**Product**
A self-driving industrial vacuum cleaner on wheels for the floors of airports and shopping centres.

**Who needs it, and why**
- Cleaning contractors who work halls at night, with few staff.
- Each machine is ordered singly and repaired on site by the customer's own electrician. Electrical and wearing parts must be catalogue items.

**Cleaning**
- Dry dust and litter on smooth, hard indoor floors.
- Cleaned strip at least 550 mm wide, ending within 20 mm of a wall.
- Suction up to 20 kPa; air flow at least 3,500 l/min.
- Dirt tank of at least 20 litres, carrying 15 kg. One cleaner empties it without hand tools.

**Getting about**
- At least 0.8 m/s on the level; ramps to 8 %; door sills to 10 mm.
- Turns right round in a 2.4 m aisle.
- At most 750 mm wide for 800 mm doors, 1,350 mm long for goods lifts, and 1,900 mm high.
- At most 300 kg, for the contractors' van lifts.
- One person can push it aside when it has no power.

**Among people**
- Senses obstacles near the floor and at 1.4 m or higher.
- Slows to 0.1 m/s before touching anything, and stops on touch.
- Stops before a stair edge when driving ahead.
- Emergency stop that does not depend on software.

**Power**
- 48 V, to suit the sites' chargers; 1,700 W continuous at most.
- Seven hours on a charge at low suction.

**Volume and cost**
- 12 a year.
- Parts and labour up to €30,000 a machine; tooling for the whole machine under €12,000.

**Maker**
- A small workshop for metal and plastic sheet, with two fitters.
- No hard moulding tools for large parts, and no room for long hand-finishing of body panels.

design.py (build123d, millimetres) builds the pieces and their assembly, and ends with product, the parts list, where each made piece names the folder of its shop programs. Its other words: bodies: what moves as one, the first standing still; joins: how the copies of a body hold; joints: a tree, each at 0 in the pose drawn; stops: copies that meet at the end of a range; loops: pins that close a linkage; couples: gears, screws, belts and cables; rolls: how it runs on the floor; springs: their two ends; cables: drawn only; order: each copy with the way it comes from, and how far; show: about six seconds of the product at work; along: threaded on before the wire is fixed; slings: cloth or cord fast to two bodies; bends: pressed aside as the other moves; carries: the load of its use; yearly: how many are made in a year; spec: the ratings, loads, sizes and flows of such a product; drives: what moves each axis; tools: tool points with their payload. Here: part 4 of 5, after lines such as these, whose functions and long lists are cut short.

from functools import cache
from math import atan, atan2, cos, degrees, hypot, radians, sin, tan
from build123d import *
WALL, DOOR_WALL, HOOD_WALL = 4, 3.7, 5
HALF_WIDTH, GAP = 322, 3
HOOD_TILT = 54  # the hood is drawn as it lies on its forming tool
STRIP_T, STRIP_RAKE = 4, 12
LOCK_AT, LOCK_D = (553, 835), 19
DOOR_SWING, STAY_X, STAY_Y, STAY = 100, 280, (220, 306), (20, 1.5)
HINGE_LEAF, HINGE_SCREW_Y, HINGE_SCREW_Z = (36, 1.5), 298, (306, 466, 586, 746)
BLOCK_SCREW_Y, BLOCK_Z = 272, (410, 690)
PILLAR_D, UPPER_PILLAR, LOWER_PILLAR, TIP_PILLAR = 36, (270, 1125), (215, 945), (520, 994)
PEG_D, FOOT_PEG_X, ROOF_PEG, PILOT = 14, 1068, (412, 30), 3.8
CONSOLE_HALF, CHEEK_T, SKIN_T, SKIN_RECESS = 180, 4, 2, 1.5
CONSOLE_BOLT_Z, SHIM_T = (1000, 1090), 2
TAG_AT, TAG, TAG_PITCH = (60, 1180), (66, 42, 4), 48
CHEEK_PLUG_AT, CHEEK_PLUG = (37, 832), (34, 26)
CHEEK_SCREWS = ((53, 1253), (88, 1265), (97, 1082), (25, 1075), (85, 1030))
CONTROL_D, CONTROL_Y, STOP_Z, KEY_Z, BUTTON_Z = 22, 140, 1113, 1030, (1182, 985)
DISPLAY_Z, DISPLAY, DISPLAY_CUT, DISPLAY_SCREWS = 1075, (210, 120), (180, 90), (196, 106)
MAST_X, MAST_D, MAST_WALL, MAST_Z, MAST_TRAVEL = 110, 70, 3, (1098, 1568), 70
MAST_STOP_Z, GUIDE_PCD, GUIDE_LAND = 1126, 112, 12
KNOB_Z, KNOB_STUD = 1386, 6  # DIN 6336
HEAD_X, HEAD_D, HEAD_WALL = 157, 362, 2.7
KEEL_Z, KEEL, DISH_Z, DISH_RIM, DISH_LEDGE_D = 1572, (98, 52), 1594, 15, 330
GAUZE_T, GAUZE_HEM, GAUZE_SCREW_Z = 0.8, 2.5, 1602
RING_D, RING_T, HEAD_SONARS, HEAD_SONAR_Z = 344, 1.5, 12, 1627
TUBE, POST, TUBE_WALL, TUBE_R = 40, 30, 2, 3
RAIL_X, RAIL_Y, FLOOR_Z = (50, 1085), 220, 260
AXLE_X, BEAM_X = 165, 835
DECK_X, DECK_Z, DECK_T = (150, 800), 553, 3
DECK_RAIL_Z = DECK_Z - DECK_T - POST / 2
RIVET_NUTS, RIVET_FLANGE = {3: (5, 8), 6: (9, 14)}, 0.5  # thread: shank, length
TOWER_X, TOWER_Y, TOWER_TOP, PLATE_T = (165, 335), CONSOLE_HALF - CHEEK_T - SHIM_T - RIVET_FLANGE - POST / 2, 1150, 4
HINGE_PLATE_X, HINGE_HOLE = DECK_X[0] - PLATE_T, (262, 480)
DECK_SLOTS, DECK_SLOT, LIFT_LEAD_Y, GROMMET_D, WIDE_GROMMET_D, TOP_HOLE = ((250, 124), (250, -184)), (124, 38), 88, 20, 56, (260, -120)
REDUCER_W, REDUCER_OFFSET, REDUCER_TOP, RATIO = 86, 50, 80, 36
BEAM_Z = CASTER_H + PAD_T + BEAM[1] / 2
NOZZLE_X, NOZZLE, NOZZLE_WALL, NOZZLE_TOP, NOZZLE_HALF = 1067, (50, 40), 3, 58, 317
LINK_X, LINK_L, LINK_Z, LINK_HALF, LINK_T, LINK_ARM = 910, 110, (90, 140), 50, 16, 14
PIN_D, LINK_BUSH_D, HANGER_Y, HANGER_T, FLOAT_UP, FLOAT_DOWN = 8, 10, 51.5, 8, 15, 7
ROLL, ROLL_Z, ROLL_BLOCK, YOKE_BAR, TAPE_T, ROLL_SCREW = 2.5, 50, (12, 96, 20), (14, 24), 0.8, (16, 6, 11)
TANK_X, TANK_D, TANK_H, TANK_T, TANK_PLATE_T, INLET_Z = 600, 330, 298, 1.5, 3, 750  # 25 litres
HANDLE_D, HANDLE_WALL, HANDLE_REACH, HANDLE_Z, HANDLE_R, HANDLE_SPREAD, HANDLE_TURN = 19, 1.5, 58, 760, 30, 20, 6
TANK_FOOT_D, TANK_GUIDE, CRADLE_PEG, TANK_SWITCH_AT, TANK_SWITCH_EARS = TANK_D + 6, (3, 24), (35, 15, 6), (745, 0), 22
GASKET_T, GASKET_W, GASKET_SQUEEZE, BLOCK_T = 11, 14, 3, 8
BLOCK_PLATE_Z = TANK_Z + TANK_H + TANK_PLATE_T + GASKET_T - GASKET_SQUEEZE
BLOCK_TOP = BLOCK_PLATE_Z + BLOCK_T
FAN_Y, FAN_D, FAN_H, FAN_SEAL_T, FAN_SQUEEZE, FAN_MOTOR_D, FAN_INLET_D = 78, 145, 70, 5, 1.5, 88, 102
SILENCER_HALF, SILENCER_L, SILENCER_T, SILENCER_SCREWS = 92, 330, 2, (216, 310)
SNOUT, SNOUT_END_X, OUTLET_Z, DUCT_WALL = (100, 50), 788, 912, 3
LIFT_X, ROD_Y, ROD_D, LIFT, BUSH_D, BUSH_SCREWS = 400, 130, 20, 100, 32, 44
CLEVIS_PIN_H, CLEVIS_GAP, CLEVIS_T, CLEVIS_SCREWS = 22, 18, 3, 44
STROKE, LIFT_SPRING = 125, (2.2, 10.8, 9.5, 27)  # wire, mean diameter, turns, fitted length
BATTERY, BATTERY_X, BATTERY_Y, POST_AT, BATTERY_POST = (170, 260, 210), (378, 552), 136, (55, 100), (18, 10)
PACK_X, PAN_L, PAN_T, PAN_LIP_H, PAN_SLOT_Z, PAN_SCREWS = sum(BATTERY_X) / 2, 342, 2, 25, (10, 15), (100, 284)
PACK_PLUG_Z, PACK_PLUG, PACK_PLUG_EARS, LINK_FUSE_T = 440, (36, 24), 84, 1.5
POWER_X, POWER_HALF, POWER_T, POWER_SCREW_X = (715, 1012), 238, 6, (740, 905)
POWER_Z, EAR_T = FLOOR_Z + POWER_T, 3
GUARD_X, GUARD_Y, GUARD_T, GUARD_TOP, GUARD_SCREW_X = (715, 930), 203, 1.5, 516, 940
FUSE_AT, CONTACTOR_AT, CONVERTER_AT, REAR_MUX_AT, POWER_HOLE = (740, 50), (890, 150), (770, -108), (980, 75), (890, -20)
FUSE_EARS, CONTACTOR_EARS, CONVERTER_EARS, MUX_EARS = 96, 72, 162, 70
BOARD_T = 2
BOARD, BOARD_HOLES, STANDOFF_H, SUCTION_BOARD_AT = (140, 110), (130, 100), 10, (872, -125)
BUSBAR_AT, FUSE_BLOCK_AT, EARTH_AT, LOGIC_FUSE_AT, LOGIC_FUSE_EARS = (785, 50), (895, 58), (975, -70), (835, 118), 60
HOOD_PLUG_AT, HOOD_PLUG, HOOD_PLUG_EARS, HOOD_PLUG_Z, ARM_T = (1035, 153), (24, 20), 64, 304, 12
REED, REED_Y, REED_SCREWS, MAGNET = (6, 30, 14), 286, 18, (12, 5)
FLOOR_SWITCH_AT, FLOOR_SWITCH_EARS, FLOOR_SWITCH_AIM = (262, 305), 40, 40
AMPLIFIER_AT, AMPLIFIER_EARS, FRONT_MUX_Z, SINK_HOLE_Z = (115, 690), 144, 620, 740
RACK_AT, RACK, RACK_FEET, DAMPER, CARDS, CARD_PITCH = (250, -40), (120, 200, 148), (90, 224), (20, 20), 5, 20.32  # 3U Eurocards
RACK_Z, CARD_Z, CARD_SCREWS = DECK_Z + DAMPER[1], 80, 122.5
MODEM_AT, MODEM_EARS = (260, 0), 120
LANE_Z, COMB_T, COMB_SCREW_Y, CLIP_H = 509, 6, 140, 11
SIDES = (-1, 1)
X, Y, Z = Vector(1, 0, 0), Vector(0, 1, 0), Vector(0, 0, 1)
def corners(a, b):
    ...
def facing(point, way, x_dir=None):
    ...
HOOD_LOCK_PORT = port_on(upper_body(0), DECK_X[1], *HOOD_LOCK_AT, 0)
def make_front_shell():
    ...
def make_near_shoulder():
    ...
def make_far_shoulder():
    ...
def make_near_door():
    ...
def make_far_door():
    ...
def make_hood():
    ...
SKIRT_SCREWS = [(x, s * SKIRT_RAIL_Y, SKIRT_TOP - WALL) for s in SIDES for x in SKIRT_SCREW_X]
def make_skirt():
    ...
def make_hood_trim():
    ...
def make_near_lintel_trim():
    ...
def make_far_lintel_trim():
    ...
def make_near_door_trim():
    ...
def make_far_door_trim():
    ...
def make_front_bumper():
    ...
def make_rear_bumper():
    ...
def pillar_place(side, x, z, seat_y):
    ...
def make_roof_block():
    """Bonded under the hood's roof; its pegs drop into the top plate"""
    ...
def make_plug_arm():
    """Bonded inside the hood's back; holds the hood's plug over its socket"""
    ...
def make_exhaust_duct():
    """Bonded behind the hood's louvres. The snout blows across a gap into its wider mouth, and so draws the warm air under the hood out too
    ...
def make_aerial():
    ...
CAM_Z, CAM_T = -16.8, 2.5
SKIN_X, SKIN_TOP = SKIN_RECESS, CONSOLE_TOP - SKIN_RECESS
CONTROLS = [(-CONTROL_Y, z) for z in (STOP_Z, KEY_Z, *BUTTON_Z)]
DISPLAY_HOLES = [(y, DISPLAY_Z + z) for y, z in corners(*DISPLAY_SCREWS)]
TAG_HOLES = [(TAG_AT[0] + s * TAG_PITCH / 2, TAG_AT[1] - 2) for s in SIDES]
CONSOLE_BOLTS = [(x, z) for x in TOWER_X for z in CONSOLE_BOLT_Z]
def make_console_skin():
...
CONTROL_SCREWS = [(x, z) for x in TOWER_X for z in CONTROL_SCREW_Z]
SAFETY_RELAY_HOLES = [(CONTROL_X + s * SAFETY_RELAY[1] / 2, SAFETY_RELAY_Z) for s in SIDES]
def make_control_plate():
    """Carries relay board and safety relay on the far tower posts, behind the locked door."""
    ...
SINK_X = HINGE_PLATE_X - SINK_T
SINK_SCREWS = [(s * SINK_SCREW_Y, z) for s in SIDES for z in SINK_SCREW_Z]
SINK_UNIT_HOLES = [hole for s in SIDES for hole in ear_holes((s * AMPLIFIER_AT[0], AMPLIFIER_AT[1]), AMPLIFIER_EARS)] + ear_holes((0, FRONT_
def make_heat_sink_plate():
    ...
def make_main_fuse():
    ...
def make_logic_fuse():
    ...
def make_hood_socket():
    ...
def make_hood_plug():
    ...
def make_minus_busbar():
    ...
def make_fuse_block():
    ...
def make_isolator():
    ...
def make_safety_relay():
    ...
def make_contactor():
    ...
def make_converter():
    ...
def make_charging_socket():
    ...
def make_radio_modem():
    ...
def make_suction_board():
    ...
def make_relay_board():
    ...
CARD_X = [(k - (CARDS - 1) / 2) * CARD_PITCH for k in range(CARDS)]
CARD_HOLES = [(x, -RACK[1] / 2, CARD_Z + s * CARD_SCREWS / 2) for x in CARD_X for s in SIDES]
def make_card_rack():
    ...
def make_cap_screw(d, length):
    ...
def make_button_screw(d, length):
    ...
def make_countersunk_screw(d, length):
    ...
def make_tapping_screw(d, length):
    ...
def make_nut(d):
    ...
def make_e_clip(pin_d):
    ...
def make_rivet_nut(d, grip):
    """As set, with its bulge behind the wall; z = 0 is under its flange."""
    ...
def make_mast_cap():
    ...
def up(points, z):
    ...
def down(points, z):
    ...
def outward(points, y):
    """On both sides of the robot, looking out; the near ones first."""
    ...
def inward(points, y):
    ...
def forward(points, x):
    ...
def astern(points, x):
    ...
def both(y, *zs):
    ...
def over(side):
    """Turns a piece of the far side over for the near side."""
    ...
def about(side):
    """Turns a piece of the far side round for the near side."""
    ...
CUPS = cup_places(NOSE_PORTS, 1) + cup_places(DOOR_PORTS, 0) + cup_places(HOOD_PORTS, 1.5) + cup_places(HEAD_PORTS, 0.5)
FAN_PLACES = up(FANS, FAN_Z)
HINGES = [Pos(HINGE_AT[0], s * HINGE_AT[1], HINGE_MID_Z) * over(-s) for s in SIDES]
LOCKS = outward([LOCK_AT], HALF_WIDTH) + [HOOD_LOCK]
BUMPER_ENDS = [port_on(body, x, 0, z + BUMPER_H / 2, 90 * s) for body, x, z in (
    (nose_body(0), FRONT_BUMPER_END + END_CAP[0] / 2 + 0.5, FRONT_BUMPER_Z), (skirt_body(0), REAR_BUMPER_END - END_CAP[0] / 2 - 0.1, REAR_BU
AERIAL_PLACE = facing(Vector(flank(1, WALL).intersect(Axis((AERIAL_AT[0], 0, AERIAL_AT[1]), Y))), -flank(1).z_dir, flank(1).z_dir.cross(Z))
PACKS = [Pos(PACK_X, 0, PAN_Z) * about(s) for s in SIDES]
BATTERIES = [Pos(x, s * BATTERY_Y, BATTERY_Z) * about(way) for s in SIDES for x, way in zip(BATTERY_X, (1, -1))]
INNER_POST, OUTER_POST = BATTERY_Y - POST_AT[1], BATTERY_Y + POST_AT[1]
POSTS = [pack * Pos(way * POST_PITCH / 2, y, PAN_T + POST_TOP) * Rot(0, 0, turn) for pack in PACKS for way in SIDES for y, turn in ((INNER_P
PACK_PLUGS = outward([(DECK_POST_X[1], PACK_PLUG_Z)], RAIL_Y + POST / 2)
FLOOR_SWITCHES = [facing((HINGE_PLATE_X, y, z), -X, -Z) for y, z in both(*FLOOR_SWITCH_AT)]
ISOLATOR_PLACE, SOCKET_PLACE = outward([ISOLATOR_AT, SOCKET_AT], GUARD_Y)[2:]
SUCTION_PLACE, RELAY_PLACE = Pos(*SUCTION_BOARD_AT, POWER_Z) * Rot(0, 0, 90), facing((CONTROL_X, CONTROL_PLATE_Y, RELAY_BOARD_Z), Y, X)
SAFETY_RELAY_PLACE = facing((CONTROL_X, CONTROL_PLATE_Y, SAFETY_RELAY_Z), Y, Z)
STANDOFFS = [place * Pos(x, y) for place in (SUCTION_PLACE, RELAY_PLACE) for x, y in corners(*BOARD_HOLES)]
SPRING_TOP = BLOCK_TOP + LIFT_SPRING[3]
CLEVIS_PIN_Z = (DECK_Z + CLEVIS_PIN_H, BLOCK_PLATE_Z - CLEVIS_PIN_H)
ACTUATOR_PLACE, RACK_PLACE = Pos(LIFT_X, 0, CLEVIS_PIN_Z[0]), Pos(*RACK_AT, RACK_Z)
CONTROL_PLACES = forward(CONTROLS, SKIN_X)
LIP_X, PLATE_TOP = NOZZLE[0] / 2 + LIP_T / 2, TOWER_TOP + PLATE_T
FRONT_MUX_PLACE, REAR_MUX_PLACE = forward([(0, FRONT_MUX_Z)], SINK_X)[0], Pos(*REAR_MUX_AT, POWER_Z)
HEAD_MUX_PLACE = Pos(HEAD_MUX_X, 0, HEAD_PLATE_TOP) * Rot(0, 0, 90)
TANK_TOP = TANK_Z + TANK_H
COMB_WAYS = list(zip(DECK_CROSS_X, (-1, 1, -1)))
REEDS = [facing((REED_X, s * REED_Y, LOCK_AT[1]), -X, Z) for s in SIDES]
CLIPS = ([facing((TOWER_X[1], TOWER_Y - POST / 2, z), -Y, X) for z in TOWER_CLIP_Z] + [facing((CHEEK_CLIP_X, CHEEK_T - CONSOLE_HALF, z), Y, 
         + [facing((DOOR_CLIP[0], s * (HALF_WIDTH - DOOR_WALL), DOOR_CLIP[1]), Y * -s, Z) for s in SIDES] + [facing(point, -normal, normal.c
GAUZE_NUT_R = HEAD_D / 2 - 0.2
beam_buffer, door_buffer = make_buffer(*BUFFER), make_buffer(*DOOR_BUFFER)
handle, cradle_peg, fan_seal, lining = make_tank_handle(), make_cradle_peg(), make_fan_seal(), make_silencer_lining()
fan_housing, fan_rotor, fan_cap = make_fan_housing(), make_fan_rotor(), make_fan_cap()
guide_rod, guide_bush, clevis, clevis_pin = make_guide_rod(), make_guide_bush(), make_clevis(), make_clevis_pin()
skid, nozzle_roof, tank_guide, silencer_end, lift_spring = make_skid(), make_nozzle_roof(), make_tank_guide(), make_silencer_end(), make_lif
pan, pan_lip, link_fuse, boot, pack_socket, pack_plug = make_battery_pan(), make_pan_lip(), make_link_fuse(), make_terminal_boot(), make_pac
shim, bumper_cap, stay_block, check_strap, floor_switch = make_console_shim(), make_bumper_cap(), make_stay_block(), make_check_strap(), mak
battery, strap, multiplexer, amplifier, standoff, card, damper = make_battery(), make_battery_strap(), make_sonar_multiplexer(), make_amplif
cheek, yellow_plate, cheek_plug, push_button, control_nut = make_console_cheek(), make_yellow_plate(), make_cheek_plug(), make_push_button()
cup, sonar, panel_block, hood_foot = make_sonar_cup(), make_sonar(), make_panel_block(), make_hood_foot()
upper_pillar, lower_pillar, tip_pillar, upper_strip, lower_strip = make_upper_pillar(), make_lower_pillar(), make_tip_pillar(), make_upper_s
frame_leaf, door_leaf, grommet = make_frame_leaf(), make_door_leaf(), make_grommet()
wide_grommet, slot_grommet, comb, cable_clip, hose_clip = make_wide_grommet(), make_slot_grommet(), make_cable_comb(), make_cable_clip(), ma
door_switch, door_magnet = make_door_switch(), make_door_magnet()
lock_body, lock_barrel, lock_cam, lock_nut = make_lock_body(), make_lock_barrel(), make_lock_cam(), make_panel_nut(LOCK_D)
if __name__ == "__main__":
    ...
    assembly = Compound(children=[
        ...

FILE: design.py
        *[Pos(TANK_X, 0, HANDLE_Z) * about(s) * Rot(0, 0, -s * HANDLE_TURN) * handle for s in SIDES],  # Tank handle
        *[place * cradle_peg for place in up(CRADLE_PEGS, DECK_Z)],  # Cradle peg
        *[place * make_countersunk_screw(6, 20) for place in up(CRADLE_PEGS, DECK_Z + CRADLE_PEG[2] - 0.08)],  # Cradle screw
        down([TANK_SWITCH_AT], DECK_Z - DECK_T)[0] * make_tank_switch(),  # Tank switch-1
        *[place * make_cap_screw(3, 8) for place in down(ear_holes(TANK_SWITCH_AT, TANK_SWITCH_EARS), DECK_Z - DECK_T - TANK_SWITCH_T)],  # Tank switch screw
        *[place * make_nut(6) for place in down(CRADLE_PEGS + CLEVIS_HOLES, DECK_Z - DECK_T)],  # Deck nut
        Pos(0, 0, BLOCK_PLATE_Z) * make_motor_plate(),  # Motor plate-1
        Pos(TANK_X, 0, BLOCK_PLATE_Z - GASKET_T) * make_tank_gasket(),  # Tank gasket-1
        Pos(TANK_X, 0, TANK_TOP + TANK_PLATE_T) * make_seat_ring(),  # Seat ring-1
        Pos(TANK_X, 0, BLOCK_PLATE_Z) * make_filter(),  # Filter-1
        *[place * make_cap_screw(5, 10) for place in down(FILTER_HOLES, BLOCK_PLATE_Z - 3)],  # Filter screw
        *[place * fan_seal for place in up(FANS, BLOCK_TOP) + up(FANS, FAN_Z + FAN_H - FAN_SQUEEZE)],  # Fan seal
        *[place * fan_housing for place in FAN_PLACES],  # Fan housing
        *[place * fan_rotor for place in FAN_PLACES],  # Fan rotor
        *[place * fan_cap for place in FAN_PLACES],  # Fan cap
        Pos(TANK_X, 0, BLOCK_TOP) * make_silencer(),  # Silencer-1
        *[Pos(TANK_X, s * (SILENCER_L / 2 - SILENCER_T), BLOCK_TOP) * silencer_end for s in SIDES],  # Silencer end
        lengthwise(TANK_X + SILENCER_HALF + SILENCER_T, 0, OUTLET_Z) * make_snout(),  # Snout-1
        *[Pos(TANK_X + x, y, BLOCK_TOP + SILENCER_H / 2) * lining for x, y in corners(2 * SILENCER_HALF - LINING[0], SNOUT[0] + LINING[1] + 8)],  # Silencer lining
        *[place * make_cap_screw(5, 10) for place in up(SILENCER_HOLES, BLOCK_TOP + SILENCER_T)],  # Silencer screw
        *[place * guide_bush for place in up(RODS, BLOCK_TOP)],  # Guide bush
        *[place * make_cap_screw(5, 16) for place in up(BUSH_HOLES, BLOCK_TOP + BUSH_FLANGE)],  # Bush screw
        *[place * guide_rod for place in up(RODS, DECK_Z)],  # Guide rod
        *[place * make_cap_screw(*ROD_SCREW) for place in down(RODS, DECK_Z - DECK_T)],  # Rod screw
        *[place * clevis for place in up([(LIFT_X, 0)], DECK_Z) + down([(LIFT_X, 0)], BLOCK_PLATE_Z)],  # Clevis
        *[place * make_cap_screw(6, 16) for place in up(CLEVIS_HOLES, DECK_Z + CLEVIS_T)],  # Clevis bolt
        *[place * make_cap_screw(6, 50) for place in down(CLEVIS_HOLES, BLOCK_PLATE_Z - CLEVIS_T)],  # Clevis screw
        *[place * lift_spring for place in up(CLEVIS_HOLES, BLOCK_TOP)],  # Lift spring
        *[place * make_ring(18, 6.4, 1.6) for place in up(CLEVIS_HOLES, SPRING_TOP)],  # Spring washer
        *[place * make_nut(6) for place in up(CLEVIS_HOLES, SPRING_TOP + 1.6)],  # Spring nut
        ACTUATOR_PLACE * make_actuator_case(),  # Actuator case-1
        ACTUATOR_PLACE * make_actuator_rod(),  # Actuator rod-1
        *[facing((LIFT_X - CLEVIS_GRIP / 2, 0, z), -X) * clevis_pin for z in CLEVIS_PIN_Z],  # Clevis pin
        *[facing((LIFT_X + CLEVIS_GRIP / 2 + 0.32, 0, z), X, Y) * make_e_clip(PIN_D) for z in CLEVIS_PIN_Z],  # Clevis clip

        *[place * pan for place in PACKS],  # Battery pan
        *[place * Pos(0, BATTERY_Y + s * (BATTERY[1] + PAN_T) / 2, PAN_T) * pan_lip for place in PACKS for s in SIDES],  # Pan lip
        *[place * hole * make_cap_screw(6, 8) for place in PACKS for hole in up(PAN_HOLES, PAN_T)],  # Pan screw
        *[place * battery for place in BATTERIES],  # Battery
        *[place * strap for place in BATTERIES],  # Battery strap
        *[place * Pos(0, INNER_POST, PAN_T + POST_TOP) * link_fuse for place in PACKS],  # Link fuse
        *[place * Pos(0, 0, lift) * make_cap_screw(6, 12) for place, lift in zip(POSTS, 4 * (LINK_FUSE_T, 0))],  # Terminal screw
        *[place * boot for place in POSTS],  # Terminal boot
        *[place * pack_socket for place in PACK_PLUGS],  # Pack socket
        *[place * hole * make_tapping_screw(4.8, 13) for place in PACK_PLUGS for hole in up(ear_holes((0, 0), PACK_PLUG_EARS), EAR_T)],  # Pack socket screw
        *[place * pack_plug for place in PACK_PLUGS],  # Pack plug
        Pos(0, 0, FLOOR_Z) * make_power_plate(),  # Power plate-1
        Pos(GUARD_MID_X, 0, 0) * about(-1) * make_guard_cheek(),  # Guard cheek-1
        Pos(GUARD_MID_X, 0, 0) * make_switch_cheek(),  # Switch cheek-1
        *[place * make_tapping_screw(4.8, 16) for place in up(POWER_SCREWS, POWER_Z + GUARD_T)],  # Power plate screw
        Pos(0, 0, 0) * make_guard_lid(),  # Guard lid-1
        *[place * make_tapping_screw(4.8, 13) for place in astern(both(COMB_SCREW_Y, DECK_RAIL_Z), DECK_X[1] + GUARD_T)],  # Guard top screw
        *[place * make_cap_screw(4, 8) for place in up(GUARD_SCREWS, POWER_Z + GUARD_T)],  # Guard foot screw
        Pos(*FUSE_AT, POWER_Z) * make_main_fuse(),  # Main fuse-1
        Pos(*LOGIC_FUSE_AT, POWER_Z) * make_logic_fuse(),  # Logic fuse-1
        Pos(*HOOD_PLUG_AT, POWER_Z) * make_hood_socket(),  # Hood socket-1
        Pos(*BUSBAR_AT, POWER_Z) * make_minus_busbar(),  # Minus busbar-1
        ISOLATOR_PLACE * make_isolator(),  # Isolator-1
        Pos(*CONTACTOR_AT, POWER_Z) * make_contactor(),  # Contactor-1
        Pos(*FUSE_BLOCK_AT, POWER_Z) * make_fuse_block(),  # Fuse block-1
        Pos(*CONVERTER_AT, POWER_Z) * make_converter(),  # Converter-1
        SOCKET_PLACE * make_charging_socket(),  # Charging socket-1
        *[facing((x, GUARD_Y + EAR_T, z), Y) * make_cap_screw(4, 12) for x, z in PANEL_UNIT_HOLES],  # Switch screw
        *[facing((x, GUARD_Y - GUARD_T, z), -Y, X) * make_nut(4) for x, z in PANEL_UNIT_HOLES],  # Switch nut
        *[place * make_cap_screw(4, 8) for place in up(POWER_UNIT_HOLES, POWER_Z + EAR_T)],  # Power unit screw
        Pos(*EARTH_AT, POWER_Z) * make_cap_screw(4, 6),  # Earth screw-1
        Pos(0, CONTROL_PLATE_Y, 0) * make_control_plate(),  # Control plate-1
        *[facing((x, CONTROL_PLATE_Y, z), Y) * make_tapping_screw(4.8, 13) for x, z in CONTROL_SCREWS],  # Control plate screw
        SAFETY_RELAY_PLACE * make_safety_relay(),  # Safety relay-1
        *[facing((x, CONTROL_PLATE_Y + EAR_T, z), Y) * make_cap_screw(4, 8) for x, z in SAFETY_RELAY_HOLES],  # Safety relay screw
        *[place * standoff for place in STANDOFFS],  # Standoff
        SUCTION_PLACE * Pos(0, 0, STANDOFF_H) * make_suction_board(),  # Suction board-1
        RELAY_PLACE * Pos(0, 0, STANDOFF_H) * make_relay_board(),  # Relay board-1
        *[place * Pos(0, 0, STANDOFF_H + BOARD_T) * make_cap_screw(3, 6) for place in STANDOFFS],  # Board screw
        Pos(SINK_X, 0, 0) * make_heat_sink_plate(),  # Heat sink plate-1

        *[place * make_cap_screw(4, 10) for place in forward(SINK_SCREWS, SINK_X)],  # Heat sink screw
        *[place * amplifier for place in forward(both(*AMPLIFIER_AT), SINK_X)],  # Amplifier
        *[place * multiplexer for place in (FRONT_MUX_PLACE, REAR_MUX_PLACE, HEAD_MUX_PLACE)],  # Sonar multiplexer
        *[place * make_cap_screw(4, 10) for place in forward(SINK_UNIT_HOLES, SINK_X - EAR_T)],  # Amplifier screw
        *[place * damper for place in up(RACK_HOLES, DECK_Z)],  # Damper
        *[place * make_nut(5) for place in down(RACK_HOLES, DECK_Z - DECK_T)],  # Damper nut
        RACK_PLACE * make_card_rack(),  # Card rack-1
        *[place * make_cap_screw(5, 8) for place in up(RACK_HOLES, RACK_Z + 3)],  # Rack screw
        *[RACK_PLACE * Pos(x, -RACK[1] / 2, CARD_Z) * card for x in CARD_X],  # VME card
        *[RACK_PLACE * facing(Vector(hole) - Y * 2.5, -Y) * make_cap_screw(2.5, 8) for hole in CARD_HOLES],  # Card screw
        Pos(*MODEM_AT, PLATE_TOP) * make_radio_modem(),  # Radio modem-1
        *[place * make_cap_screw(4, 8) for place in up(MODEM_HOLES, PLATE_TOP + EAR_T)],  # Modem screw
        *[place * door_switch for place in REEDS],  # Door switch
        *[place * hole * make_cap_screw(3, 10) for place in REEDS for hole in up(ear_holes((0, 0), REED_SCREWS), REED[0])],  # Door switch screw
        *[place * floor_switch for place in FLOOR_SWITCHES],  # Floor switch
        *[place * hole * make_cap_screw(4, 8) for place in FLOOR_SWITCHES for hole in up(ear_holes((0, 0), FLOOR_SWITCH_EARS), EAR_T)],  # Floor switch screw
        *[Pos(x + way * (POST + COMB_T) / 2, 0, 0) * comb for x, way in COMB_WAYS],  # Cable comb
        *[facing((x + way * (POST / 2 + COMB_T), s * COMB_SCREW_Y, DECK_RAIL_Z), X * way) * make_tapping_screw(4.8, 16) for x, way in COMB_WAYS for s in SIDES],  # Comb screw
        *[place * cable_clip for place in CLIPS],  # Cable clip
        *[place * grommet for place in up([(LIFT_X, LIFT_LEAD_Y)], DECK_Z) + astern(both(*HINGE_HOLE), DECK_X[0]) + up([(MAST_X, 0)], HEAD_PLATE_TOP) + up([POWER_HOLE], POWER_Z)],  # Grommet
        *[place * wide_grommet for place in forward([(0, SINK_HOLE_Z)], SINK_X) + up([TOP_HOLE], PLATE_TOP)],  # Wide grommet
        *[place * slot_grommet for place in up(DECK_SLOTS, DECK_Z)],  # Slot grommet

        *[Pos(0, s * (CONSOLE_HALF - CHEEK_T / 2), 0) * cheek for s in SIDES],  # Console cheek
        Pos(0, 0, 0) * make_console_skin(),  # Console skin-1
        *[Pos(0, s * (CONSOLE_HALF - CHEEK_T - SHIM_T / 2), 0) * shim for s in SIDES],  # Console shim
        Pos(MAST_X, 0, SKIN_TOP) * make_mast_sleeve(),  # Mast sleeve-1
        Pos(0, 0, 0) * make_collar(),  # Collar-1
        COLLAR_PLANE.location * make_collar_top(),  # Collar top-1
        *[place * make_cap_screw(6, 20) for place in outward(CONSOLE_BOLTS, CONSOLE_HALF)],  # Console bolt
        *[place * make_rivet_nut(6, TUBE_WALL) for place in outward(CONSOLE_BOLTS, TOWER_Y + POST / 2)],  # Console nut
        *[Pos(TAG_AT[0], s * (CONSOLE_HALF + TAG[2] / 2), TAG_AT[1]) * yellow_plate for s in SIDES],  # Yellow plate
        *[place * make_button_screw(4, 8) for place in outward(TAG_HOLES, CONSOLE_HALF + TAG[2])],  # Yellow plate screw
        *[place * make_button_screw(4, 6) for place in outward(CHEEK_SCREWS, CONSOLE_HALF)],  # Cheek screw
        *[place * cheek_plug for place in outward([CHEEK_PLUG_AT], CONSOLE_HALF)],  # Cheek plug
        CONTROL_PLACES[0] * make_stop_button(),  # Stop button-1
        CONTROL_PLACES[1] * make_key_switch(),  # Key switch-1
        *[place * push_button for place in CONTROL_PLACES[2:]],  # Push button
        *[place * control_nut for place in astern(CONTROLS, SKIN_X + SKIN_T)],  # Control nut
        forward([(0, DISPLAY_Z)], SKIN_X)[0] * make_operator_panel(),  # Operator panel-1
        *[place * make_button_screw(3, 10) for place in forward(DISPLAY_HOLES, SKIN_X - 3)],  # Operator panel screw
        *[place * make_nut(3) for place in astern(DISPLAY_HOLES, SKIN_X + SKIN_T)],  # Operator panel nut

        down([(MAST_X, 0)], TOWER_TOP)[0] * make_mast_guide(),  # Mast guide-1
        *[place * make_ring(*GUIDE_WASHER) for place in down(GUIDE_SCREWS, TOWER_TOP - GUIDE_FLANGE)],  # Mast guide washer
        *[place * make_cap_screw(5, 12) for place in down(GUIDE_SCREWS, TOWER_TOP - GUIDE_FLANGE - GUIDE_WASHER[2])],  # Mast guide screw
        Pos(MAST_X, 0, MAST_Z[0]) * make_mast(),  # Mast-1
        facing((MAST_X, 0, MAST_Z[0]), -Z) * make_mast_cap(),  # Mast cap-1
        facing((MAST_X + GUIDE_D / 2, 0, MAST_STOP_Z), X) * make_cap_screw(6, 14),  # Mast stop-1
        facing((MAST_X - MAST_D / 2, 0, KNOB_Z), -X, Z) * make_clamp_knob(),  # Clamp knob-1
        Pos(MAST_X, 0, MAST_Z[1]) * make_mast_plug(),  # Mast plug-1
        Pos(HEAD_X, 0, 0) * make_head_dish(),  # Head dish-1
        Pos(0, 0, KEEL_Z + HEAD_WALL) * make_head_plate(),  # Head plate-1
        *[place * make_cap_screw(4, 16) for place in up(PLUG_SCREWS, HEAD_PLATE_TOP)],  # Head screw
        *[HEAD_MUX_PLACE * place * make_cap_screw(4, 8) for place in up(ear_holes((0, 0), MUX_EARS), EAR_T)],  # Head unit screw
        Pos(HEAD_X, 0, 0) * Rot(0, 0, RING_TURN) * make_sonar_ring(),  # Sonar ring-1
        Pos(HEAD_X, 0, 0) * make_head_lid(),  # Head lid-1
        Pos(HEAD_X, 0, 0) * make_head_gauze(),  # Head gauze-1
        *[facing((HEAD_X + s * (HEAD_D / 2 + 0.05 + GAUZE_T), 0, GAUZE_SCREW_Z), X * s) * make_button_screw(3, 8) for s in SIDES],  # Gauze screw
        *[facing((HEAD_X + s * GAUZE_NUT_R, 0, GAUZE_SCREW_Z), X * s) * make_rivet_nut(3, HEAD_WALL + 0.4) for s in SIDES],  # Gauze nut

        Pos(0, 0, 0) * make_front_shell(),  # Front shell-1
        Pos(0, 0, 0) * make_front_bumper(),  # Front bumper-1
        *[Pos(0, 0, z) * over(s) * panel_block for s in SIDES for z in BLOCK_Z],  # Panel block
        *[place * make_tapping_screw(4.8, 16) for place in astern(both(BLOCK_SCREW_Y, *BLOCK_Z), DECK_X[0])],  # Front shell screw
        Pos(0, 0, 0) * make_near_shoulder(),  # Near shoulder-1
        Pos(0, 0, 0) * make_far_shoulder(),  # Far shoulder-1
        Pos(0, 0, 0) * make_near_lintel_trim(),  # Near lintel trim-1
        Pos(0, 0, 0) * make_far_lintel_trim(),  # Far lintel trim-1
        *[pillar_place(s, *UPPER_PILLAR, CONSOLE_HALF) * upper_pillar for s in SIDES],  # Upper pillar
        *[pillar_place(s, *LOWER_PILLAR, CONSOLE_HALF) * lower_pillar for s in SIDES],  # Lower pillar
        *[pillar_place(s, *TIP_PILLAR, RAIL_Y + POST / 2) * tip_pillar for s in SIDES],  # Tip pillar
        AERIAL_PLACE * make_aerial(),  # Aerial-1
        *[place * make_tapping_screw(4.8, 16) for place in inward([TIP_PILLAR], RAIL_Y + POST / 2 - TUBE_WALL)],  # Tip screw
        Pos(0, 0, 0) * make_skirt(),  # Skirt-1
        Pos(0, 0, 0) * make_rear_bumper(),  # Rear bumper-1
        *[facing(point, normal, normal.cross(Z)) * bumper_cap for point, normal in BUMPER_ENDS],  # Bumper cap
        *[facing(point, -Z) * make_tapping_screw(4.8, 16) for point in SKIRT_SCREWS],  # Skirt screw
        Pos(0, 0, 0) * make_near_door(),  # Near door-1
        Pos(0, 0, 0) * make_far_door(),  # Far door-1
        Pos(0, 0, 0) * make_near_door_trim(),  # Near door trim-1
        Pos(0, 0, 0) * make_far_door_trim(),  # Far door trim-1
        *[Pos(0, s * (HALF_WIDTH + STRIP_T / 2), 0) * upper_strip for s in SIDES],  # Upper strip
        *[Pos(0, s * (HALF_WIDTH + STRIP_T / 2), 0) * lower_strip for s in SIDES],  # Lower strip
        *[place * frame_leaf for place in HINGES],  # Frame leaf
        *[place * door_leaf for place in HINGES],  # Door leaf
        *[place * make_button_screw(4, 6) for place in astern(both(HINGE_SCREW_Y, *HINGE_SCREW_Z), DECK_X[0] + HINGE_LEAF[1])],  # Hinge screw
        *[place * lock_body for place in LOCKS],  # Lock body
        *[place * lock_barrel for place in LOCKS],  # Lock barrel
        *[place * down([(0, 0)], -wall)[0] * lock_nut for place, wall in zip(LOCKS, (DOOR_WALL, DOOR_WALL, HOOD_WALL))],  # Lock nut
        *[place * lock_cam for place in LOCKS],  # Lock cam
        *[place * down([(0, 0)], CAM_Z - CAM_T)[0] * make_button_screw(4, 8) for place in LOCKS],  # Cam screw
        *[place * door_buffer for place in inward([(KEEPER_X + 15, LOCK_AT[1])], KEEPER_Y + KEEPER_T)],  # Door buffer
        *[place * door_magnet for place in inward([(REED_X - MAGNET[0] / 2, LOCK_AT[1])], HALF_WIDTH - DOOR_WALL)],  # Door magnet
        *[Pos(STAY_X, 0, 0) * about(s) * stay_block for s in SIDES],  # Stay block
        *[Pos(STAY_X, 0, 0) * about(s) * check_strap for s in SIDES],  # Check strap
        *[place * make_tapping_screw(4.8, 16) for place in up(STAY_SCREWS, DECK_Z + STAY[1])],  # Check strap screw
        *[place * make_button_screw(5, 8) for place in up(STAY_BOLTS, DECK_Z + STAY[1])],  # Check strap bolt
        Rot(0, HOOD_TILT, 0) * make_hood(),  # Hood-1
        Pos(0, 0, 0) * make_hood_trim(),  # Hood trim-1
        *[Pos(0, s * RAIL_Y, 0) * hood_foot for s in SIDES],  # Hood foot
        Pos(0, 0, 0) * make_roof_block(),  # Roof block-1
        Pos(0, 0, 0) * make_plug_arm(),  # Plug arm-1
        Pos(0, 0, 0) * make_exhaust_duct(),  # Exhaust duct-1
        down([HOOD_PLUG_AT], HOOD_PLUG_Z)[0] * make_hood_plug(),  # Hood plug-1
        *[place * make_tapping_screw(4.8, 13) for place in down(ear_holes(HOOD_PLUG_AT, HOOD_PLUG_EARS), HOOD_PLUG_Z - EAR_T)],  # Hood plug screw
        *[place * cup for place in CUPS],  # Sonar cup
        *[place * sonar for place in CUPS],  # Sonar
    ])


# ==== The product
CREAM, FRAME_GREY, RUBBER, BLACK, ZINC, ALUMINIUM = "#e8e1cd plastic", "#8c8f92 paint", "black rubber", "black plastic", "zinc steel", "aluminium"
STEEL, SHEET_ALUMINIUM, BAR_ALUMINIUM, STAINLESS = "mild steel S235", "aluminium 5052-H32", "aluminium 6061-T6", "stainless steel 304"
NAMES = {-1: "near", 1: "far"}


def made(material, finish, *names, **words):
    return {name: {"folder": name.lower().replace(" ", "_"), "material": material, "finish": finish, **words} for name in names}


def bought(what, *names, **words):
    return {name: {"bought": what, **words} for name in names}


def thread(d, pitch, start, way, length, male=False):
    return {"male": male, "d": d, "pitch": pitch, "from": tuple(Vector(start)), "to": tuple(Vector(start) + Vector(way).normalized() * length)}


def copies(name, *numbers):
    """copies("Pin", 3) is Pin-1 to Pin-3; copies("Pin", 4, 6) is Pin-4 to Pin-6."""
    first, last = numbers if len(numbers) == 2 else (1, numbers[0])
    return [f"{name}-{k}" for k in range(first, last + 1)]


def of(side, name, each=1):
    """The copies of a piece on one side."""
    return copies(name, 1, each) if side < 0 else copies(name, each + 1, 2 * each)


def own(side, *names):
    return [copy for name in names for copy in of(side, name)]


def handed(side, name):
    return f"{NAMES[side].title()} {name}-1"


def ones(*names):
    return [f"{name}-1" for name in names]


def pairs(*names):
    return [copy for name in names for copy in copies(name, 2)]


def joined(how, many, to):
    """Each of many to one copy, or to its fellow in a list."""
    return [[a, b, how] for a, b in zip(many, to if isinstance(to, list) else [to] * len(many))]


def put(what, way=None, travel=None, **words):
    return {"put": what if isinstance(what, list) else [what], **({"from": tuple(way), "travel": travel} if way is not None else {}), **words}


def led(what, *moves):
    return put(what, path=[tuple(move) for move in moves])


def bench(name, *steps):
    return {"group": name, "steps": list(steps)}


def hinge(name, on, at, axis, **words):
    return {"name": name, "type": "hinge", "on": on, "moves": name, "at": tuple(at), "axis": tuple(axis), **words}


def slide(name, travel, at, **words):
    return {"name": name, "type": "slide", "on": "frame", "moves": name, "at": tuple(at), "axis": tuple(Z), "range": travel, **words}


SONARS = {"nose": range(1, 9), -1: range(9, 11), 1: range(11, 13), "hood": range(13, 17), "head": range(17, 17 + HEAD_SONARS)}


def sonars(group):
    return [f"{name}-{k}" for k in SONARS[group] for name in ("Sonar cup", "Sonar")]


def fit_sonars(group):
    """Each cup goes in from inside, and its transducer from outside."""
    normals = {k: Plane(CUPS[k - 1]).z_dir for k in SONARS[group]}
    return [step for k, normal in normals.items() for step in (put(f"Sonar cup-{k}", -normal, 25), put(f"Sonar-{k}", normal, 25))]


def sonar_joins(group, panel):
    """A cup is cemented into its port; a bead of silicone, which can be cut, holds the transducer."""
    return [join for k in SONARS[group] for join in ([f"Sonar cup-{k}", panel, "glue"], [f"Sonar-{k}", f"Sonar cup-{k}", "glue"])]


REDUCER = f"worm gearbox, size 50, {RATIO}:1 (a planetary stage of 3:1 and a three-start worm, which can be driven back), hollow shaft 25, with lip seals"
SERVOMOTOR = "DC servomotor 48 V 300 W 3000 rpm, with 24 V 2 N m spring brake, latching hand release and 500-line encoder"
CASTER = "swivel caster 125, double ball race, grey rubber tread, 125 kg"
TOOL_CASTER = "swivel caster 40 with M8 stem"
FAN = "two-stage bypass vacuum motor 48 V 500 W, with thermal cut-out"
ACTUATOR = f"linear actuator 24 V 40 W, 500 N, stroke {STROKE}, self-locking, with adjustable limit switches"
HINGE, LOCK = "piano hinge 520 x 72, stainless", "cam lock 19 mm with key"
CONTROL_THREAD = [thread(CONTROL_D, 1, (0, 0, 0), -Z, 14, True)]

PIECES = {
    **made(STEEL, FRAME_GREY, "Main rail", "Cross member", "Deck post", "Deck rail", "Deck cross", "Deck", "Tower post", "Keeper post", "Top plate", "Sill", "Skirt rail",
           "Axle plate", "Hinge plate", "Beam lug", "Tool hanger", "Lock keeper", "Hood keeper", "Tank guide", "Battery tray", "Battery pan", "Pan lip", "Rocking beam", "Beam boss", "Caster pad"),
    **made(STEEL, ZINC, "Clevis", "Wheel washer", "End washer"),
    **made(STEEL, "steel", "Inner spacer", "Outer spacer"),
    **made("steel C45", "steel", "Wheel shaft"),
    **made("stainless steel 303", "stainless steel", "Beam pin", "Link pin", "Clevis pin", "Roller sleeve", "Guide rod"),
    **made(STAINLESS, "stainless steel", "Tank bottom", "Tank shell", "Tank rim", "Tank inlet", "Tank handle"),
    **made(BAR_ALUMINIUM, ALUMINIUM, "Bearing housing", "Wheel rim", "Nozzle", "Nozzle spigot", "Nozzle plug", "Tool link", "Mast guide", "Mast plug", "Cheek plug", "Mast", "Mast sleeve",
           "Motor plate", "Power plate", "Heat sink plate", "Head plate", "Roller carrier", "Roll block", "Yoke bar", "Snout", "Control plate"),
    **made(SHEET_ALUMINIUM, ALUMINIUM, "Tool lug", "Lip clamp", "Nozzle roof", "Silencer", "Silencer end", "Sonar ring", "Console shim", "Guard cheek", "Switch cheek", "Guard lid"),
    **made(SHEET_ALUMINIUM, "#98979a paint", "Console cheek", "Console skin", "Collar", "Collar top"),
    **made("aluminium 1050-H14", "#efece6 paint", "Hub cover"),
    **made("ABS", CREAM, "Front shell", "Near shoulder", "Far shoulder", "Near door", "Far door", "Hood", "Skirt", "Head dish", "Head lid"),
    **made("ABS", BLACK, "Sonar cup", "Seat ring"),
    **made("PA12", "white plastic", "Panel block", "Upper pillar", "Lower pillar", "Tip pillar", "Hood foot", "Roof block", "Plug arm", "Stay block", "Exhaust duct"),
    **made("PA12", "dark grey plastic", "Skid"),
    **made("acetal (POM)", "#b9b9b4 plastic", "Wall roller", "Cradle peg", "Guide bush", "Cable comb"),
    **made("acrylic", "#f4bd1c plastic", "Yellow plate"),
    **made("rubber NR", RUBBER, "Tyre"),
    **made("rubber EPDM", RUBBER, "Lower strip", "Front lip", "Rear lip"),
    **made("foam", "dark grey foam", "Tank gasket", "Fan seal", "Silencer lining"),  # soft closed-cell sponge for the seals, open-cell for the lining
    **made("FR4", "green", "Suction board", "Relay board"),
    **bought("BEARING 6205", "Bearing outer ring", "Bearing inner ring"),
    **bought("parallel key DIN 6885 A 8x7x22", "Key", material="steel", finish="steel"),
    **bought(REDUCER, "Reducer case", material="aluminium", finish="#3d5f8f paint", grams=2300,
             threads=[thread(8, 1.25, hole, Y * -hole[1], 16) for hole in REDUCER_FACE_HOLES] + [thread(8, 1.25, hole, -Z, 12) for hole in REDUCER_TOP_HOLES]),
    **bought(REDUCER, "Reducer wheel", material="bronze", finish="bronze", grams=1000),
    **bought(REDUCER, "Reducer worm", material="steel", finish="steel", grams=300),
    **bought(SERVOMOTOR, "Motor stator", material="steel", finish="black paint", grams=3300),
    **bought(SERVOMOTOR, "Motor rotor", material="steel", finish="copper", grams=1900),
    **bought(SERVOMOTOR, "Motor brake", material="steel", finish=ZINC, grams=850),
    **bought(SERVOMOTOR, "Motor encoder", material="ABS", finish=BLACK, grams=120),
    **bought("flanged sintered bronze bush ISO 2795 16x22x16", "Beam bush", material="bronze", finish="bronze"),
    **bought("flanged polymer bush 8x10x10", "Link bush", material="acetal (POM)", finish="dark grey plastic"),
    **bought("flanged polymer bush 8x10x15", "Roll bush", material="acetal (POM)", finish="dark grey plastic"),
    **bought("shoulder screw ISO 7379 8x16, M6", "Roll screw", material="steel", finish="blackened steel", threads=[thread(ROLL_SCREW[1], 1, (0, 0, -ROLL_SCREW[0]), -Z, ROLL_SCREW[2], True)]),
    **bought("self-adhesive nylon slide strip 20 x 0.8, cut to length", "Slide tape", material="PA6", finish="white plastic"),
    **bought("compression spring, wire 2.2, outside 13, free length 32, 25 N/mm, ground ends", "Lift spring", material="spring steel", finish=ZINC),
    **bought(CASTER, "Caster plate", material="steel", finish=ZINC, grams=300),
    **bought(CASTER, "Caster fork", material="steel", finish=ZINC, grams=450),
    **bought(CASTER, "Caster core", material="PP", finish=BLACK, grams=150),
    **bought(CASTER, "Caster tread", material="rubber", finish="#8d908e rubber", grams=130),
    **bought(TOOL_CASTER, "Tool caster stem", material="steel", finish=ZINC, grams=35, threads=[thread(8, 1.25, (0, 0, NOZZLE_TOP + 16), -Z, 16, True)]),
    **bought(TOOL_CASTER, "Tool caster fork", material="steel", finish=ZINC, grams=45),
    **bought(TOOL_CASTER, "Tool caster wheel", material="PA6", finish="#7b745f plastic", grams=22),
    **bought("wire-reinforced suction hose, bore 50, with push-on cuffs", "Hose", material="TPE", finish="grey plastic", grams=520),
    **bought("worm-drive hose clip 50-70 with wing screw", "Hose clip", material="stainless steel", finish="stainless steel", grams=28),
    **bought("pleated polyester filter cartridge 270 x 70, 0.5 m2, with sealing flange", "Filter", material="PET", finish="white plastic", grams=700),
    **bought(FAN, "Fan housing", material="steel", finish=ZINC, grams=1400),
    **bought(FAN, "Fan rotor", material="steel", finish=ALUMINIUM, grams=750),
    **bought(FAN, "Fan cap", material="PA6", finish=BLACK, grams=90),
    **bought(ACTUATOR, "Actuator case", material="aluminium", finish="dark grey paint", grams=1000),
    **bought(ACTUATOR, "Actuator rod", material="stainless steel", finish="stainless steel", grams=300),
    **bought("sealed lead-acid battery 12 V 60 Ah", "Battery", material="PP", finish="#b4b6b5 plastic", grams=21000, threads=[thread(6, 1, post, -Z, 14) for post in TERMINALS]),
    **bought("polyester webbing strap 25 with cam buckle", "Battery strap", material="fabric", finish="black fabric", grams=50),
    **bought("polyester webbing check strap 20 with two eyelets", "Check strap", material="fabric", finish="black fabric", grams=10),
    **bought("ANL strip fuse 100 A 80 V", "Link fuse", material="copper", finish="brass", grams=30),
    **bought("push-on insulating boot for a battery post of 18", "Terminal boot", material="rubber", finish=RUBBER),
    **bought("keyed battery socket 120 A, two shrouded poles", "Pack socket", material="PC", finish="grey plastic", grams=90),
    **bought("keyed battery plug 120 A, two shrouded poles", "Pack plug", material="PC", finish="grey plastic", grams=90),
    **bought("two-channel safety relay 24 V 6 A, force-guided, with monitored reset", "Safety relay", material="PA6", finish="#e0b91c plastic", grams=240),
    **bought("photoelectric switch 24 V with background suppression, range 600, relay contact", "Floor switch", material="ABS", finish=BLACK, grams=45),
    **bought("flat inductive proximity switch 24 V, range 2", "Tank switch", material="ABS", finish=BLACK, grams=10),
    **bought("self-adhesive dipole aerial with coaxial socket", "Aerial", material="ABS", finish=BLACK, grams=15),
    **bought("bolt-down fuse 80 A 58 V in its holder", "Main fuse", material="PA6", finish=BLACK, grams=110),
    **bought("blade fuse 10 A 58 V in its holder", "Logic fuse", material="PA6", finish=BLACK, grams=25),
    **bought("floating blind-mate socket, four coaxial contacts and an interlock pair", "Hood socket", material="PA6", finish=BLACK, grams=40),
    **bought("blind-mate plug, four coaxial contacts and an interlock link", "Hood plug", material="PA6", finish=BLACK, grams=35),
    **bought("reed switch 24 V, closed by its magnet within 20", "Door switch", material="ABS", finish=BLACK, grams=6),
    **bought("MAGNET 12x5", "Door magnet"),
    **bought("busbar 100 A, four studs", "Minus busbar", material="PA6", finish=BLACK, grams=130),
    **bought("battery isolator switch 48 V 100 A, for a panel", "Isolator", material="PA6", finish="#b3241c plastic", grams=220),
    **bought("DC contactor 48 V 100 A, 24 V coil, with mirror contact", "Contactor", material="PA6", finish=BLACK, grams=430),
    **bought("58 V fuse block with minus bar, four ways: 20 A, 20 A, 30 A and spare", "Fuse block", material="PA6", finish=BLACK, grams=120),
    **bought("fused DC-DC converter 48 V to 24 V 5 A, 5 V 8 A and 2 x 12 V 1.7 A, with remote on-off, battery-low output and cut-off at 42 V", "Converter", material="aluminium", finish=ALUMINIUM, grams=800),
    **bought("charging socket 48 V 50 A with drive inhibit contact", "Charging socket", material="PC", finish="#2d55a5 plastic", grams=90),
    **bought("four-quadrant servo amplifier 48 V, 10 A continuous, 20 A peak, with enable, creep and two direction-limit inputs", "Amplifier", material="aluminium", finish="black paint", grams=650),
    **bought("ultrasonic ranging module 12 V, 12 channels, with zone contact", "Sonar multiplexer", material="ABS", finish="grey plastic", grams=110),
    **bought("radio modem 12 V, 9600 baud", "Radio modem", material="aluminium", finish="dark grey paint", grams=300),
    **bought("electrostatic ultrasonic transducer 50 kHz", "Sonar", material="steel", finish="#8a6a45 paint", grams=9),
    **bought("VME subrack 3U with five-slot backplane", "Card rack", material="aluminium", finish=ALUMINIUM, grams=1500, threads=[thread(2.5, 0.45, hole, Y, 9) for hole in CARD_HOLES]),
    **bought("VME card 3U: two processors, axis card, input-output card with 100 ms watchdog timer, serial card", "VME card", material="FR4", finish="#2f6b3c plastic", grams=190),
    **bought("rubber mount 20 x 20, M5 stud and socket", "Damper", material="rubber", finish=RUBBER, grams=18, threads=[thread(5, 0.8, (0, 0, 0), -Z, 12, True), thread(5, 0.8, (0, 0, DAMPER[1]), -Z, 7)]),
    **bought("hexagon spacer M3 x 10, stud and socket", "Standoff", material="brass", finish="brass", threads=[thread(3, 0.5, (0, 0, 0), -Z, POWER_T, True), thread(3, 0.5, (0, 0, STANDOFF_H), -Z, 7)]),
    **bought("emergency stop button 22 mm, latching, two normally closed contacts 24 V", "Stop button", material="PA6", finish="#b3241c plastic", grams=50, threads=CONTROL_THREAD),
    **bought("key switch 22 mm, 48 V", "Key switch", material="zinc", finish="chrome", grams=70, threads=CONTROL_THREAD),
    **bought("push button 22 mm, 24 V", "Push button", material="zinc", finish="chrome", grams=45, threads=CONTROL_THREAD),
    **bought("panel nut M22x1", "Control nut", material="brass", finish="chrome", threads=[thread(CONTROL_D, 1, (0, 0, 0), Z, 4)]),
    **bought("operator terminal 12 V with display and keypad", "Operator panel", material="ABS", finish="#d9dad6 plastic", grams=450),
    **bought("star knob 32 with M6 stud and nylon tip", "Clamp knob", material="PA6", finish=BLACK, grams=18, threads=[thread(KNOB_STUD, 1, (0, 0, 13), -Z, 13, True)]),
    **bought("stainless wire gauze, 64 wide with a hem, closed to a band", "Head gauze", material="stainless steel", finish="#8f9190 paint", grams=110, flexible=True),
    **bought("normally closed contact edge 20 x 6, 24 V, cut to length", "Front bumper", material="rubber", finish=RUBBER),
    **bought("normally closed contact edge 20 x 6, 24 V, made to length in three zones, with one four-core lead", "Rear bumper", material="rubber", finish=RUBBER),
    **bought("normally closed contact strip 20 x 4, 24 V, cut to length", "Upper strip", material="rubber", finish=RUBBER),
    **bought("end cap for a contact edge 20 x 6", "Bumper cap", material="rubber", finish=RUBBER),
    **bought("EPDM trim profile 12 x 4, cut to length", "Hood trim", "Near lintel trim", "Far lintel trim", material="rubber", finish=RUBBER),
    **bought("EPDM trim profile 9 x 3, cut to length", "Near door trim", "Far door trim", material="rubber", finish=RUBBER),
    **bought(HINGE, "Frame leaf", "Door leaf", material="stainless steel", finish="#77736b paint"),
    **bought(LOCK, "Lock body", material="zinc", finish="chrome", threads=[thread(LOCK_D, 1, (0, 0, 0), -Z, 16, True)]),
    **bought(LOCK, "Lock barrel", material="zinc", finish="blackened steel", threads=[thread(4, 0.7, (0, 0, CAM_Z - CAM_T), Z, 9)]),
    **bought("serrated lock nut M19x1", "Lock nut", material="steel", finish=ZINC, threads=[thread(LOCK_D, 1, (0, 0, 0), Z, 4)]),
    **bought("cam 35 for a cam lock", "Lock cam", material="steel", finish=ZINC),
    **bought("push-in rubber grommet for a 20 hole", "Grommet", material="rubber", finish=RUBBER),
    **bought("push-in rubber grommet for a 56 hole", "Wide grommet", material="rubber", finish=RUBBER),
    **bought("rubber edge strip, cut to length", "Slot grommet", material="rubber", finish=RUBBER),
    **bought("self-adhesive tie mount 19 x 19 with cable tie", "Cable clip", material="PA6", finish="white plastic"),
    **{name: {"bought": f"push-in end plug for tube {size}", "material": "TPE", "finish": BLACK}
       for name, size in (("Rail plug", "40 x 40 x 2"), ("Post plug", "30 x 30 x 2"), ("Sill plug", "50 x 20 x 2"), ("Skirt rail plug", "20 x 20 x 2"))},
    **bought("blind rivet nut M6, small flange", "Console nut", material="steel", finish=ZINC, set=True, threads=[thread(6, 1, (0, 0, 0), -Z, RIVET_NUTS[6][1])]),
    **bought("blind rivet nut M3, small flange", "Lip nut", "Gauze nut", material="steel", finish=ZINC, set=True, threads=[thread(3, 0.5, (0, 0, 0), -Z, RIVET_NUTS[3][1])]),
    **bought("push-in cap with cable hole for tube 70 x 3", "Mast cap", material="TPE", finish=BLACK),
    **bought("FOOT 20x9", "Beam buffer"),
    **bought("self-adhesive foam pad 20 x 13", "Door buffer", material="foam", finish="dark grey foam"),
    **bought("DIN6799 12", "Beam clip"),
    **bought("DIN6799 7", "Link clip", "Clevis clip"),
    **bought("ISO10511 M16x1.5", "Wheel nut"),
    **bought("large washer ISO 7093 M6", "Roller washer", "Spring washer", material="steel", finish=ZINC),
    **bought("thick washer DIN 7349 M5", "Mast guide washer", material="steel", finish=ZINC),
    **bought("ISO7040 M6", "Deck nut", "Spring nut"),
    **bought("ISO7040 M5", "Damper nut"),
    **bought("ISO10511 M4", "Switch nut"),
    **bought("ISO10511 M3", "Operator panel nut"),
    **bought("ISO7040 M8", "Tool caster nut"),
    # Screws in tapped holes are set with threadlocker, which also seals those of the motor plate
    **bought("ISO4762 M8x90", "Drive screw"),
    **bought("ISO4762 M8x25", "Shaft screw"),
    **bought("ISO4762 M8x20", "Motor screw", "Rod screw"),
    **bought("ISO4762 M8x12", "Caster screw"),
    **bought("ISO4762 M6x50", "Clevis screw"),
    **bought("ISO4762 M6x20", "Console bolt"),
    **bought("ISO4762 M6x16", "Clevis bolt"),
    **bought("ISO4762 M6x14", "Mast stop"),
    **bought("ISO4762 M6x12", "Terminal screw"),
    **bought("ISO4762 M6x8", "Pan screw"),
    **bought("ISO4762 M5x16", "Bush screw"),
    **bought("ISO4762 M5x12", "Mast guide screw"),

    **bought("ISO4762 M5x10", "Filter screw", "Silencer screw"),
    **bought("ISO4762 M5x8", "Rack screw"),
    **bought("ISO4762 M4x16", "Head screw"),
    **bought("ISO4762 M4x12", "Switch screw"),
    **bought("ISO4762 M4x10", "Amplifier screw", "Heat sink screw"),
    **bought("ISO4762 M4x8", "Power unit screw", "Head unit screw", "Modem screw", "Guard foot screw", "Safety relay screw", "Floor switch screw"),
    **bought("ISO4762 M4x6", "Earth screw"),
    **bought("ISO4762 M3x10", "Door switch screw"),
    **bought("ISO4762 M3x8", "Tank switch screw"),
    **bought("ISO4762 M3x6", "Board screw"),
    **bought("ISO4762 M2.5x8", "Card screw"),
    **bought("ISO10642 M6x20", "Cradle screw"),
    **bought("ISO7380 M6x40", "Roller screw"),
    **bought("ISO7380 M6x20", "Carrier screw"),
    **bought("ISO7380 M5x20", "Skid screw"),
    **bought("ISO7380 M5x12", "Cover screw", finish="blackened steel"),
    **bought("ISO7380 M5x8", "Check strap bolt"),
    **bought("ISO7380 M4x8", "Yellow plate screw", finish="blackened steel"),
    **bought("ISO7380 M4x8", "Cam screw"),
    **bought("ISO7380 M4x6", "Cheek screw", "Hinge screw"),
    **bought("ISO7380 M3x12", "Lip screw"),
    **bought("ISO7380 M3x10", "Operator panel screw"),
    **bought("ISO7380 M3x8", "Gauze screw", finish="blackened steel"),
    **bought("TAPPING 4.8x16", "Front shell screw", "Check strap screw", "Tip screw", "Skirt screw", "Power plate screw", "Comb screw"),
    **bought("TAPPING 4.8x13", "Hood plug screw", "Pack socket screw", "Guard top screw", "Control plate screw"),
    **bought("TAPPING 4.8x13", "Sill screw", finish="blackened steel"),
}

BODIES = {
    "frame": ones("Main rail"),
    "beam": ones("Rocking beam", "Beam boss") + pairs("Beam bush", "Caster pad", "Beam buffer", "Caster plate") + copies("Caster screw", 8),
    "tool lift": ["Tool link-2"] + copies("Link bush", 3, 4) + copies("Link bush", 7, 8),
    "lower link": ["Tool link-1"] + copies("Link bush", 1, 2) + copies("Link bush", 5, 6),
    "tool yoke": ones("Yoke bar", "Slide tape", "Roll bush") + pairs("Tool lug") + copies("Link pin", 5, 6) + copies("Link clip", 5, 6) + copies("Link clip", 11, 12),
    "floor tool": ones("Nozzle", "Nozzle spigot", "Roll block", "Roll screw", "Front lip", "Rear lip") + copies("Lip screw", 10) + copies("Lip nut", 10) + copies("Skid screw", 4)
    + pairs("Nozzle roof", "Nozzle plug", "Skid", "Lip clamp", "Roller carrier", "Carrier screw", "Roller sleeve", "Roller washer", "Roller screw", "Tool caster stem", "Tool caster nut"),
    "motor block": ones("Motor plate", "Tank gasket", "Seat ring", "Filter", "Silencer", "Snout", "Actuator rod")
    + pairs("Clevis screw", "Lift spring", "Spring washer", "Spring nut", "Fan housing", "Fan cap", "Silencer end", "Guide bush")
    + [copy for name in ("Filter screw", "Fan seal", "Silencer lining", "Silencer screw", "Bush screw") for copy in copies(name, 4)] + own(1, "Clevis", "Clevis pin", "Clevis clip"),
    "mast": ones("Mast", "Mast cap", "Mast plug", "Head dish", "Head plate", "Sonar ring", "Head lid", "Head gauze") + pairs("Head unit screw", "Gauze screw", "Gauze nut") + copies("Head screw", 4) + ["Sonar multiplexer-3", "Grommet-4"] + sonars("head"),
    "clamp knob": ones("Clamp knob"),
    "hood": ones("Hood", "Hood trim", "Roof block", "Plug arm", "Hood plug", "Exhaust duct") + pairs("Hood foot", "Hood plug screw") + copies("Cable clip", 7, 8) + ["Lock body-3", "Lock nut-3"] + sonars("hood"),
    "hood lock": ["Lock barrel-3", "Lock cam-3", "Cam screw-3"],
}
JOINTS = [
    hinge("beam", "frame", (BEAM_X, 0, BEAM_Z), X, range=[-2.1, 2.1], holds_by="load"),
    hinge("tool lift", "frame", (LINK_X, 0, LINK_Z[1]), -Y, range=[0, FLOAT_UP], holds_by="load"),
    hinge("lower link", "frame", (LINK_X, 0, LINK_Z[0]), -Y),
    hinge("tool yoke", "tool lift", (LINK_X + LINK_L, 0, LINK_Z[1]), Y),
    hinge("tool roll", "tool yoke", (ROLL_X, 0, ROLL_Z), X, moves="floor tool", range=[-ROLL, ROLL], after={"tool lift": FLOAT_UP}, holds_by="load"),
    slide("motor block", [0, LIFT], (LIFT_X, 0, BLOCK_PLATE_Z)),  # raises gasket and filter clear of the tank, with the fans off
    {"name": "clamp knob", "type": "screw", "on": "frame", "moves": "clamp knob", "at": (MAST_X - MAST_D / 2, 0, KNOB_Z), "axis": tuple(-X), "pitch": 1, "range": [0, 7 * 360], "comes_out": True},
    slide("mast", [-MAST_TRAVEL, 0], (MAST_X, 0, KNOB_Z), after={"clamp knob": 180}, holds_by=["Clamp knob-1", "Mast-1"]),
    slide("hood", [0, 300], (FOOT_PEG_X, RAIL_Y, FLOOR_Z), loose=True),
    hinge("hood lock", "hood", *HOOD_LOCK_PORT, holds_by=["Lock barrel-3", "Lock body-3"]),
]
JOINS = [
    # MIG welds of the frame and the beam
    *[join for s in SIDES for join in [
        *joined("weld", copies("Cross member", 4) + of(s, "Deck post", 2) + own(s, "Axle plate", "Sill") + ["Battery tray-1"], of(s, "Main rail")[0]),
        *joined("weld", of(s, "Deck post", 2) + copies("Deck cross", 3) + ["Deck-1"], of(s, "Deck rail")[0]),
        *joined("weld", of(s, "Tower post", 2) + own(s, "Keeper post", "Tank guide"), "Deck-1"), *joined("weld", of(s, "Tower post", 2), "Top plate-1"),
        *joined("weld", own(s, "Skirt rail", "Lock keeper"), own(s, "Sill", "Keeper post")),
        *joined("weld", [of(s, "Deck post", 2)[0], of(s, "Tower post", 2)[0]], of(s, "Hinge plate")[0]),
        *joined("weld", own(s, "Beam lug", "Tool hanger"), "Cross member-4"), *joined("weld", of(s, "Pan lip", 2), of(s, "Battery pan")[0])]],
    *joined("weld", ones("Beam boss") + pairs("Caster pad"), "Rocking beam-1"), ["Hood keeper-1", "Main rail-1", "weld"],
    # TIG welds of nozzle, yoke, silencer, tank and console
    *joined("weld", ones("Nozzle spigot", "Roll block") + pairs("Nozzle roof"), "Nozzle-1"), *joined("weld", pairs("Tool lug"), "Yoke bar-1"),
    *joined("weld", ones("Snout") + pairs("Silencer end"), "Silencer-1"),
    *joined("weld", ones("Tank bottom", "Tank rim", "Tank inlet") + pairs("Tank handle"), "Tank shell-1"),
    *joined("weld", pairs("Console cheek") + ones("Mast sleeve", "Collar"), "Console skin-1"), ["Collar top-1", "Collar-1", "weld"],
    *joined("press", pairs("Beam bush"), "Beam boss-1"), *joined("press", copies("Link bush", 8), 2 * [f"Tool link-{k}" for k in (1, 1, 2, 2)]),
    ["Roll bush-1", "Yoke bar-1", "press"], ["Grommet-5", "Power plate-1", "press"], *joined("press", pairs("Pack plug"), pairs("Pack socket")),
    *joined("press", copies("Terminal boot", 8), [f"Battery-{k}" for k in (2, 2, 1, 1, 3, 3, 4, 4)]),
    *joined("press", copies("Bearing inner ring", 4), [f"Wheel shaft-{k}" for k in (1, 1, 2, 2)]),
    *joined("press", copies("Grommet", 4) + pairs("Wide grommet", "Slot grommet") + ones("Mast cap"), ["Deck-1"] + pairs("Hinge plate") + ones("Head plate", "Heat sink plate", "Top plate", "Deck", "Deck", "Mast")),
    *joined("press", pairs("Rail plug", "Sill plug", "Skirt rail plug") + copies("Post plug", 4), pairs("Main rail", "Sill", "Skirt rail", "Deck rail", "Keeper post")),
    *joined("stake", copies("Console nut", 8), [f"Tower post-{k // 2 + 1}" for k in range(8)]), *joined("stake", copies("Lip nut", 10), "Nozzle-1"), *joined("stake", pairs("Gauze nut"), "Head dish-1"),
    *joined("snap", ones("Beam clip") + copies("Link clip", 12) + pairs("Clevis clip"), ones("Beam pin") + 2 * copies("Link pin", 6) + pairs("Clevis pin")),
    *joined("clamp", pairs("Hose clip") + ones("Tank inlet"), "Hose-1"), ["Tank bottom-1", "Deck-1", "rests"],
    *joined("tie", copies("Battery strap", 4), copies("Battery", 4)), *joined("tie", 2 * copies("Battery strap", 4), [f"Pan lip-{k}" for k in (1, 1, 3, 3, 2, 2, 4, 4)]),
    # such tyres are usually vulcanised onto their rims; here they are moulded apart and bonded
    *joined("glue", pairs("Tyre", "Cheek plug", "Door buffer"), pairs("Wheel rim", "Console cheek", "Lock keeper")), *joined("glue", pairs("Beam buffer"), "Rocking beam-1"),
    *joined("glue", ones("Tank gasket", "Seat ring") + pairs("Fan seal"), "Motor plate-1"), *joined("glue", copies("Fan seal", 3, 4), pairs("Fan housing")), *joined("glue", copies("Silencer lining", 4), "Silencer-1"),
    *joined("glue", ones("Mast plug", "Sonar ring", "Head gauze", "Rear bumper"), ones("Mast", "Head dish", "Head lid", "Skirt")),
    *joined("glue", copies("Panel block", 4) + ones("Front bumper"), "Front shell-1"), *joined("glue", pairs("Hood foot") + ones("Roof block", "Plug arm", "Exhaust duct", "Hood trim"), "Hood-1"),
    *joined("glue", copies("Bumper cap", 4) + ones("Slide tape", "Aerial"), ones("Front shell", "Front shell", "Skirt", "Skirt", "Yoke bar", "Far shoulder")),
    *joined("glue", copies("Cable clip", 8), 2 * ["Tower post-4"] + 2 * ["Console cheek-1"] + ones("Near door", "Far door", "Hood", "Hood")),
    *sonar_joins("nose", "Front shell-1"), *sonar_joins("hood", "Hood-1"), *sonar_joins("head", "Sonar ring-1"),
]
COUPLES, DRIVES, DOOR_CLIPS = [], [], {-1: "Cable clip-5", 1: "Cable clip-6"}
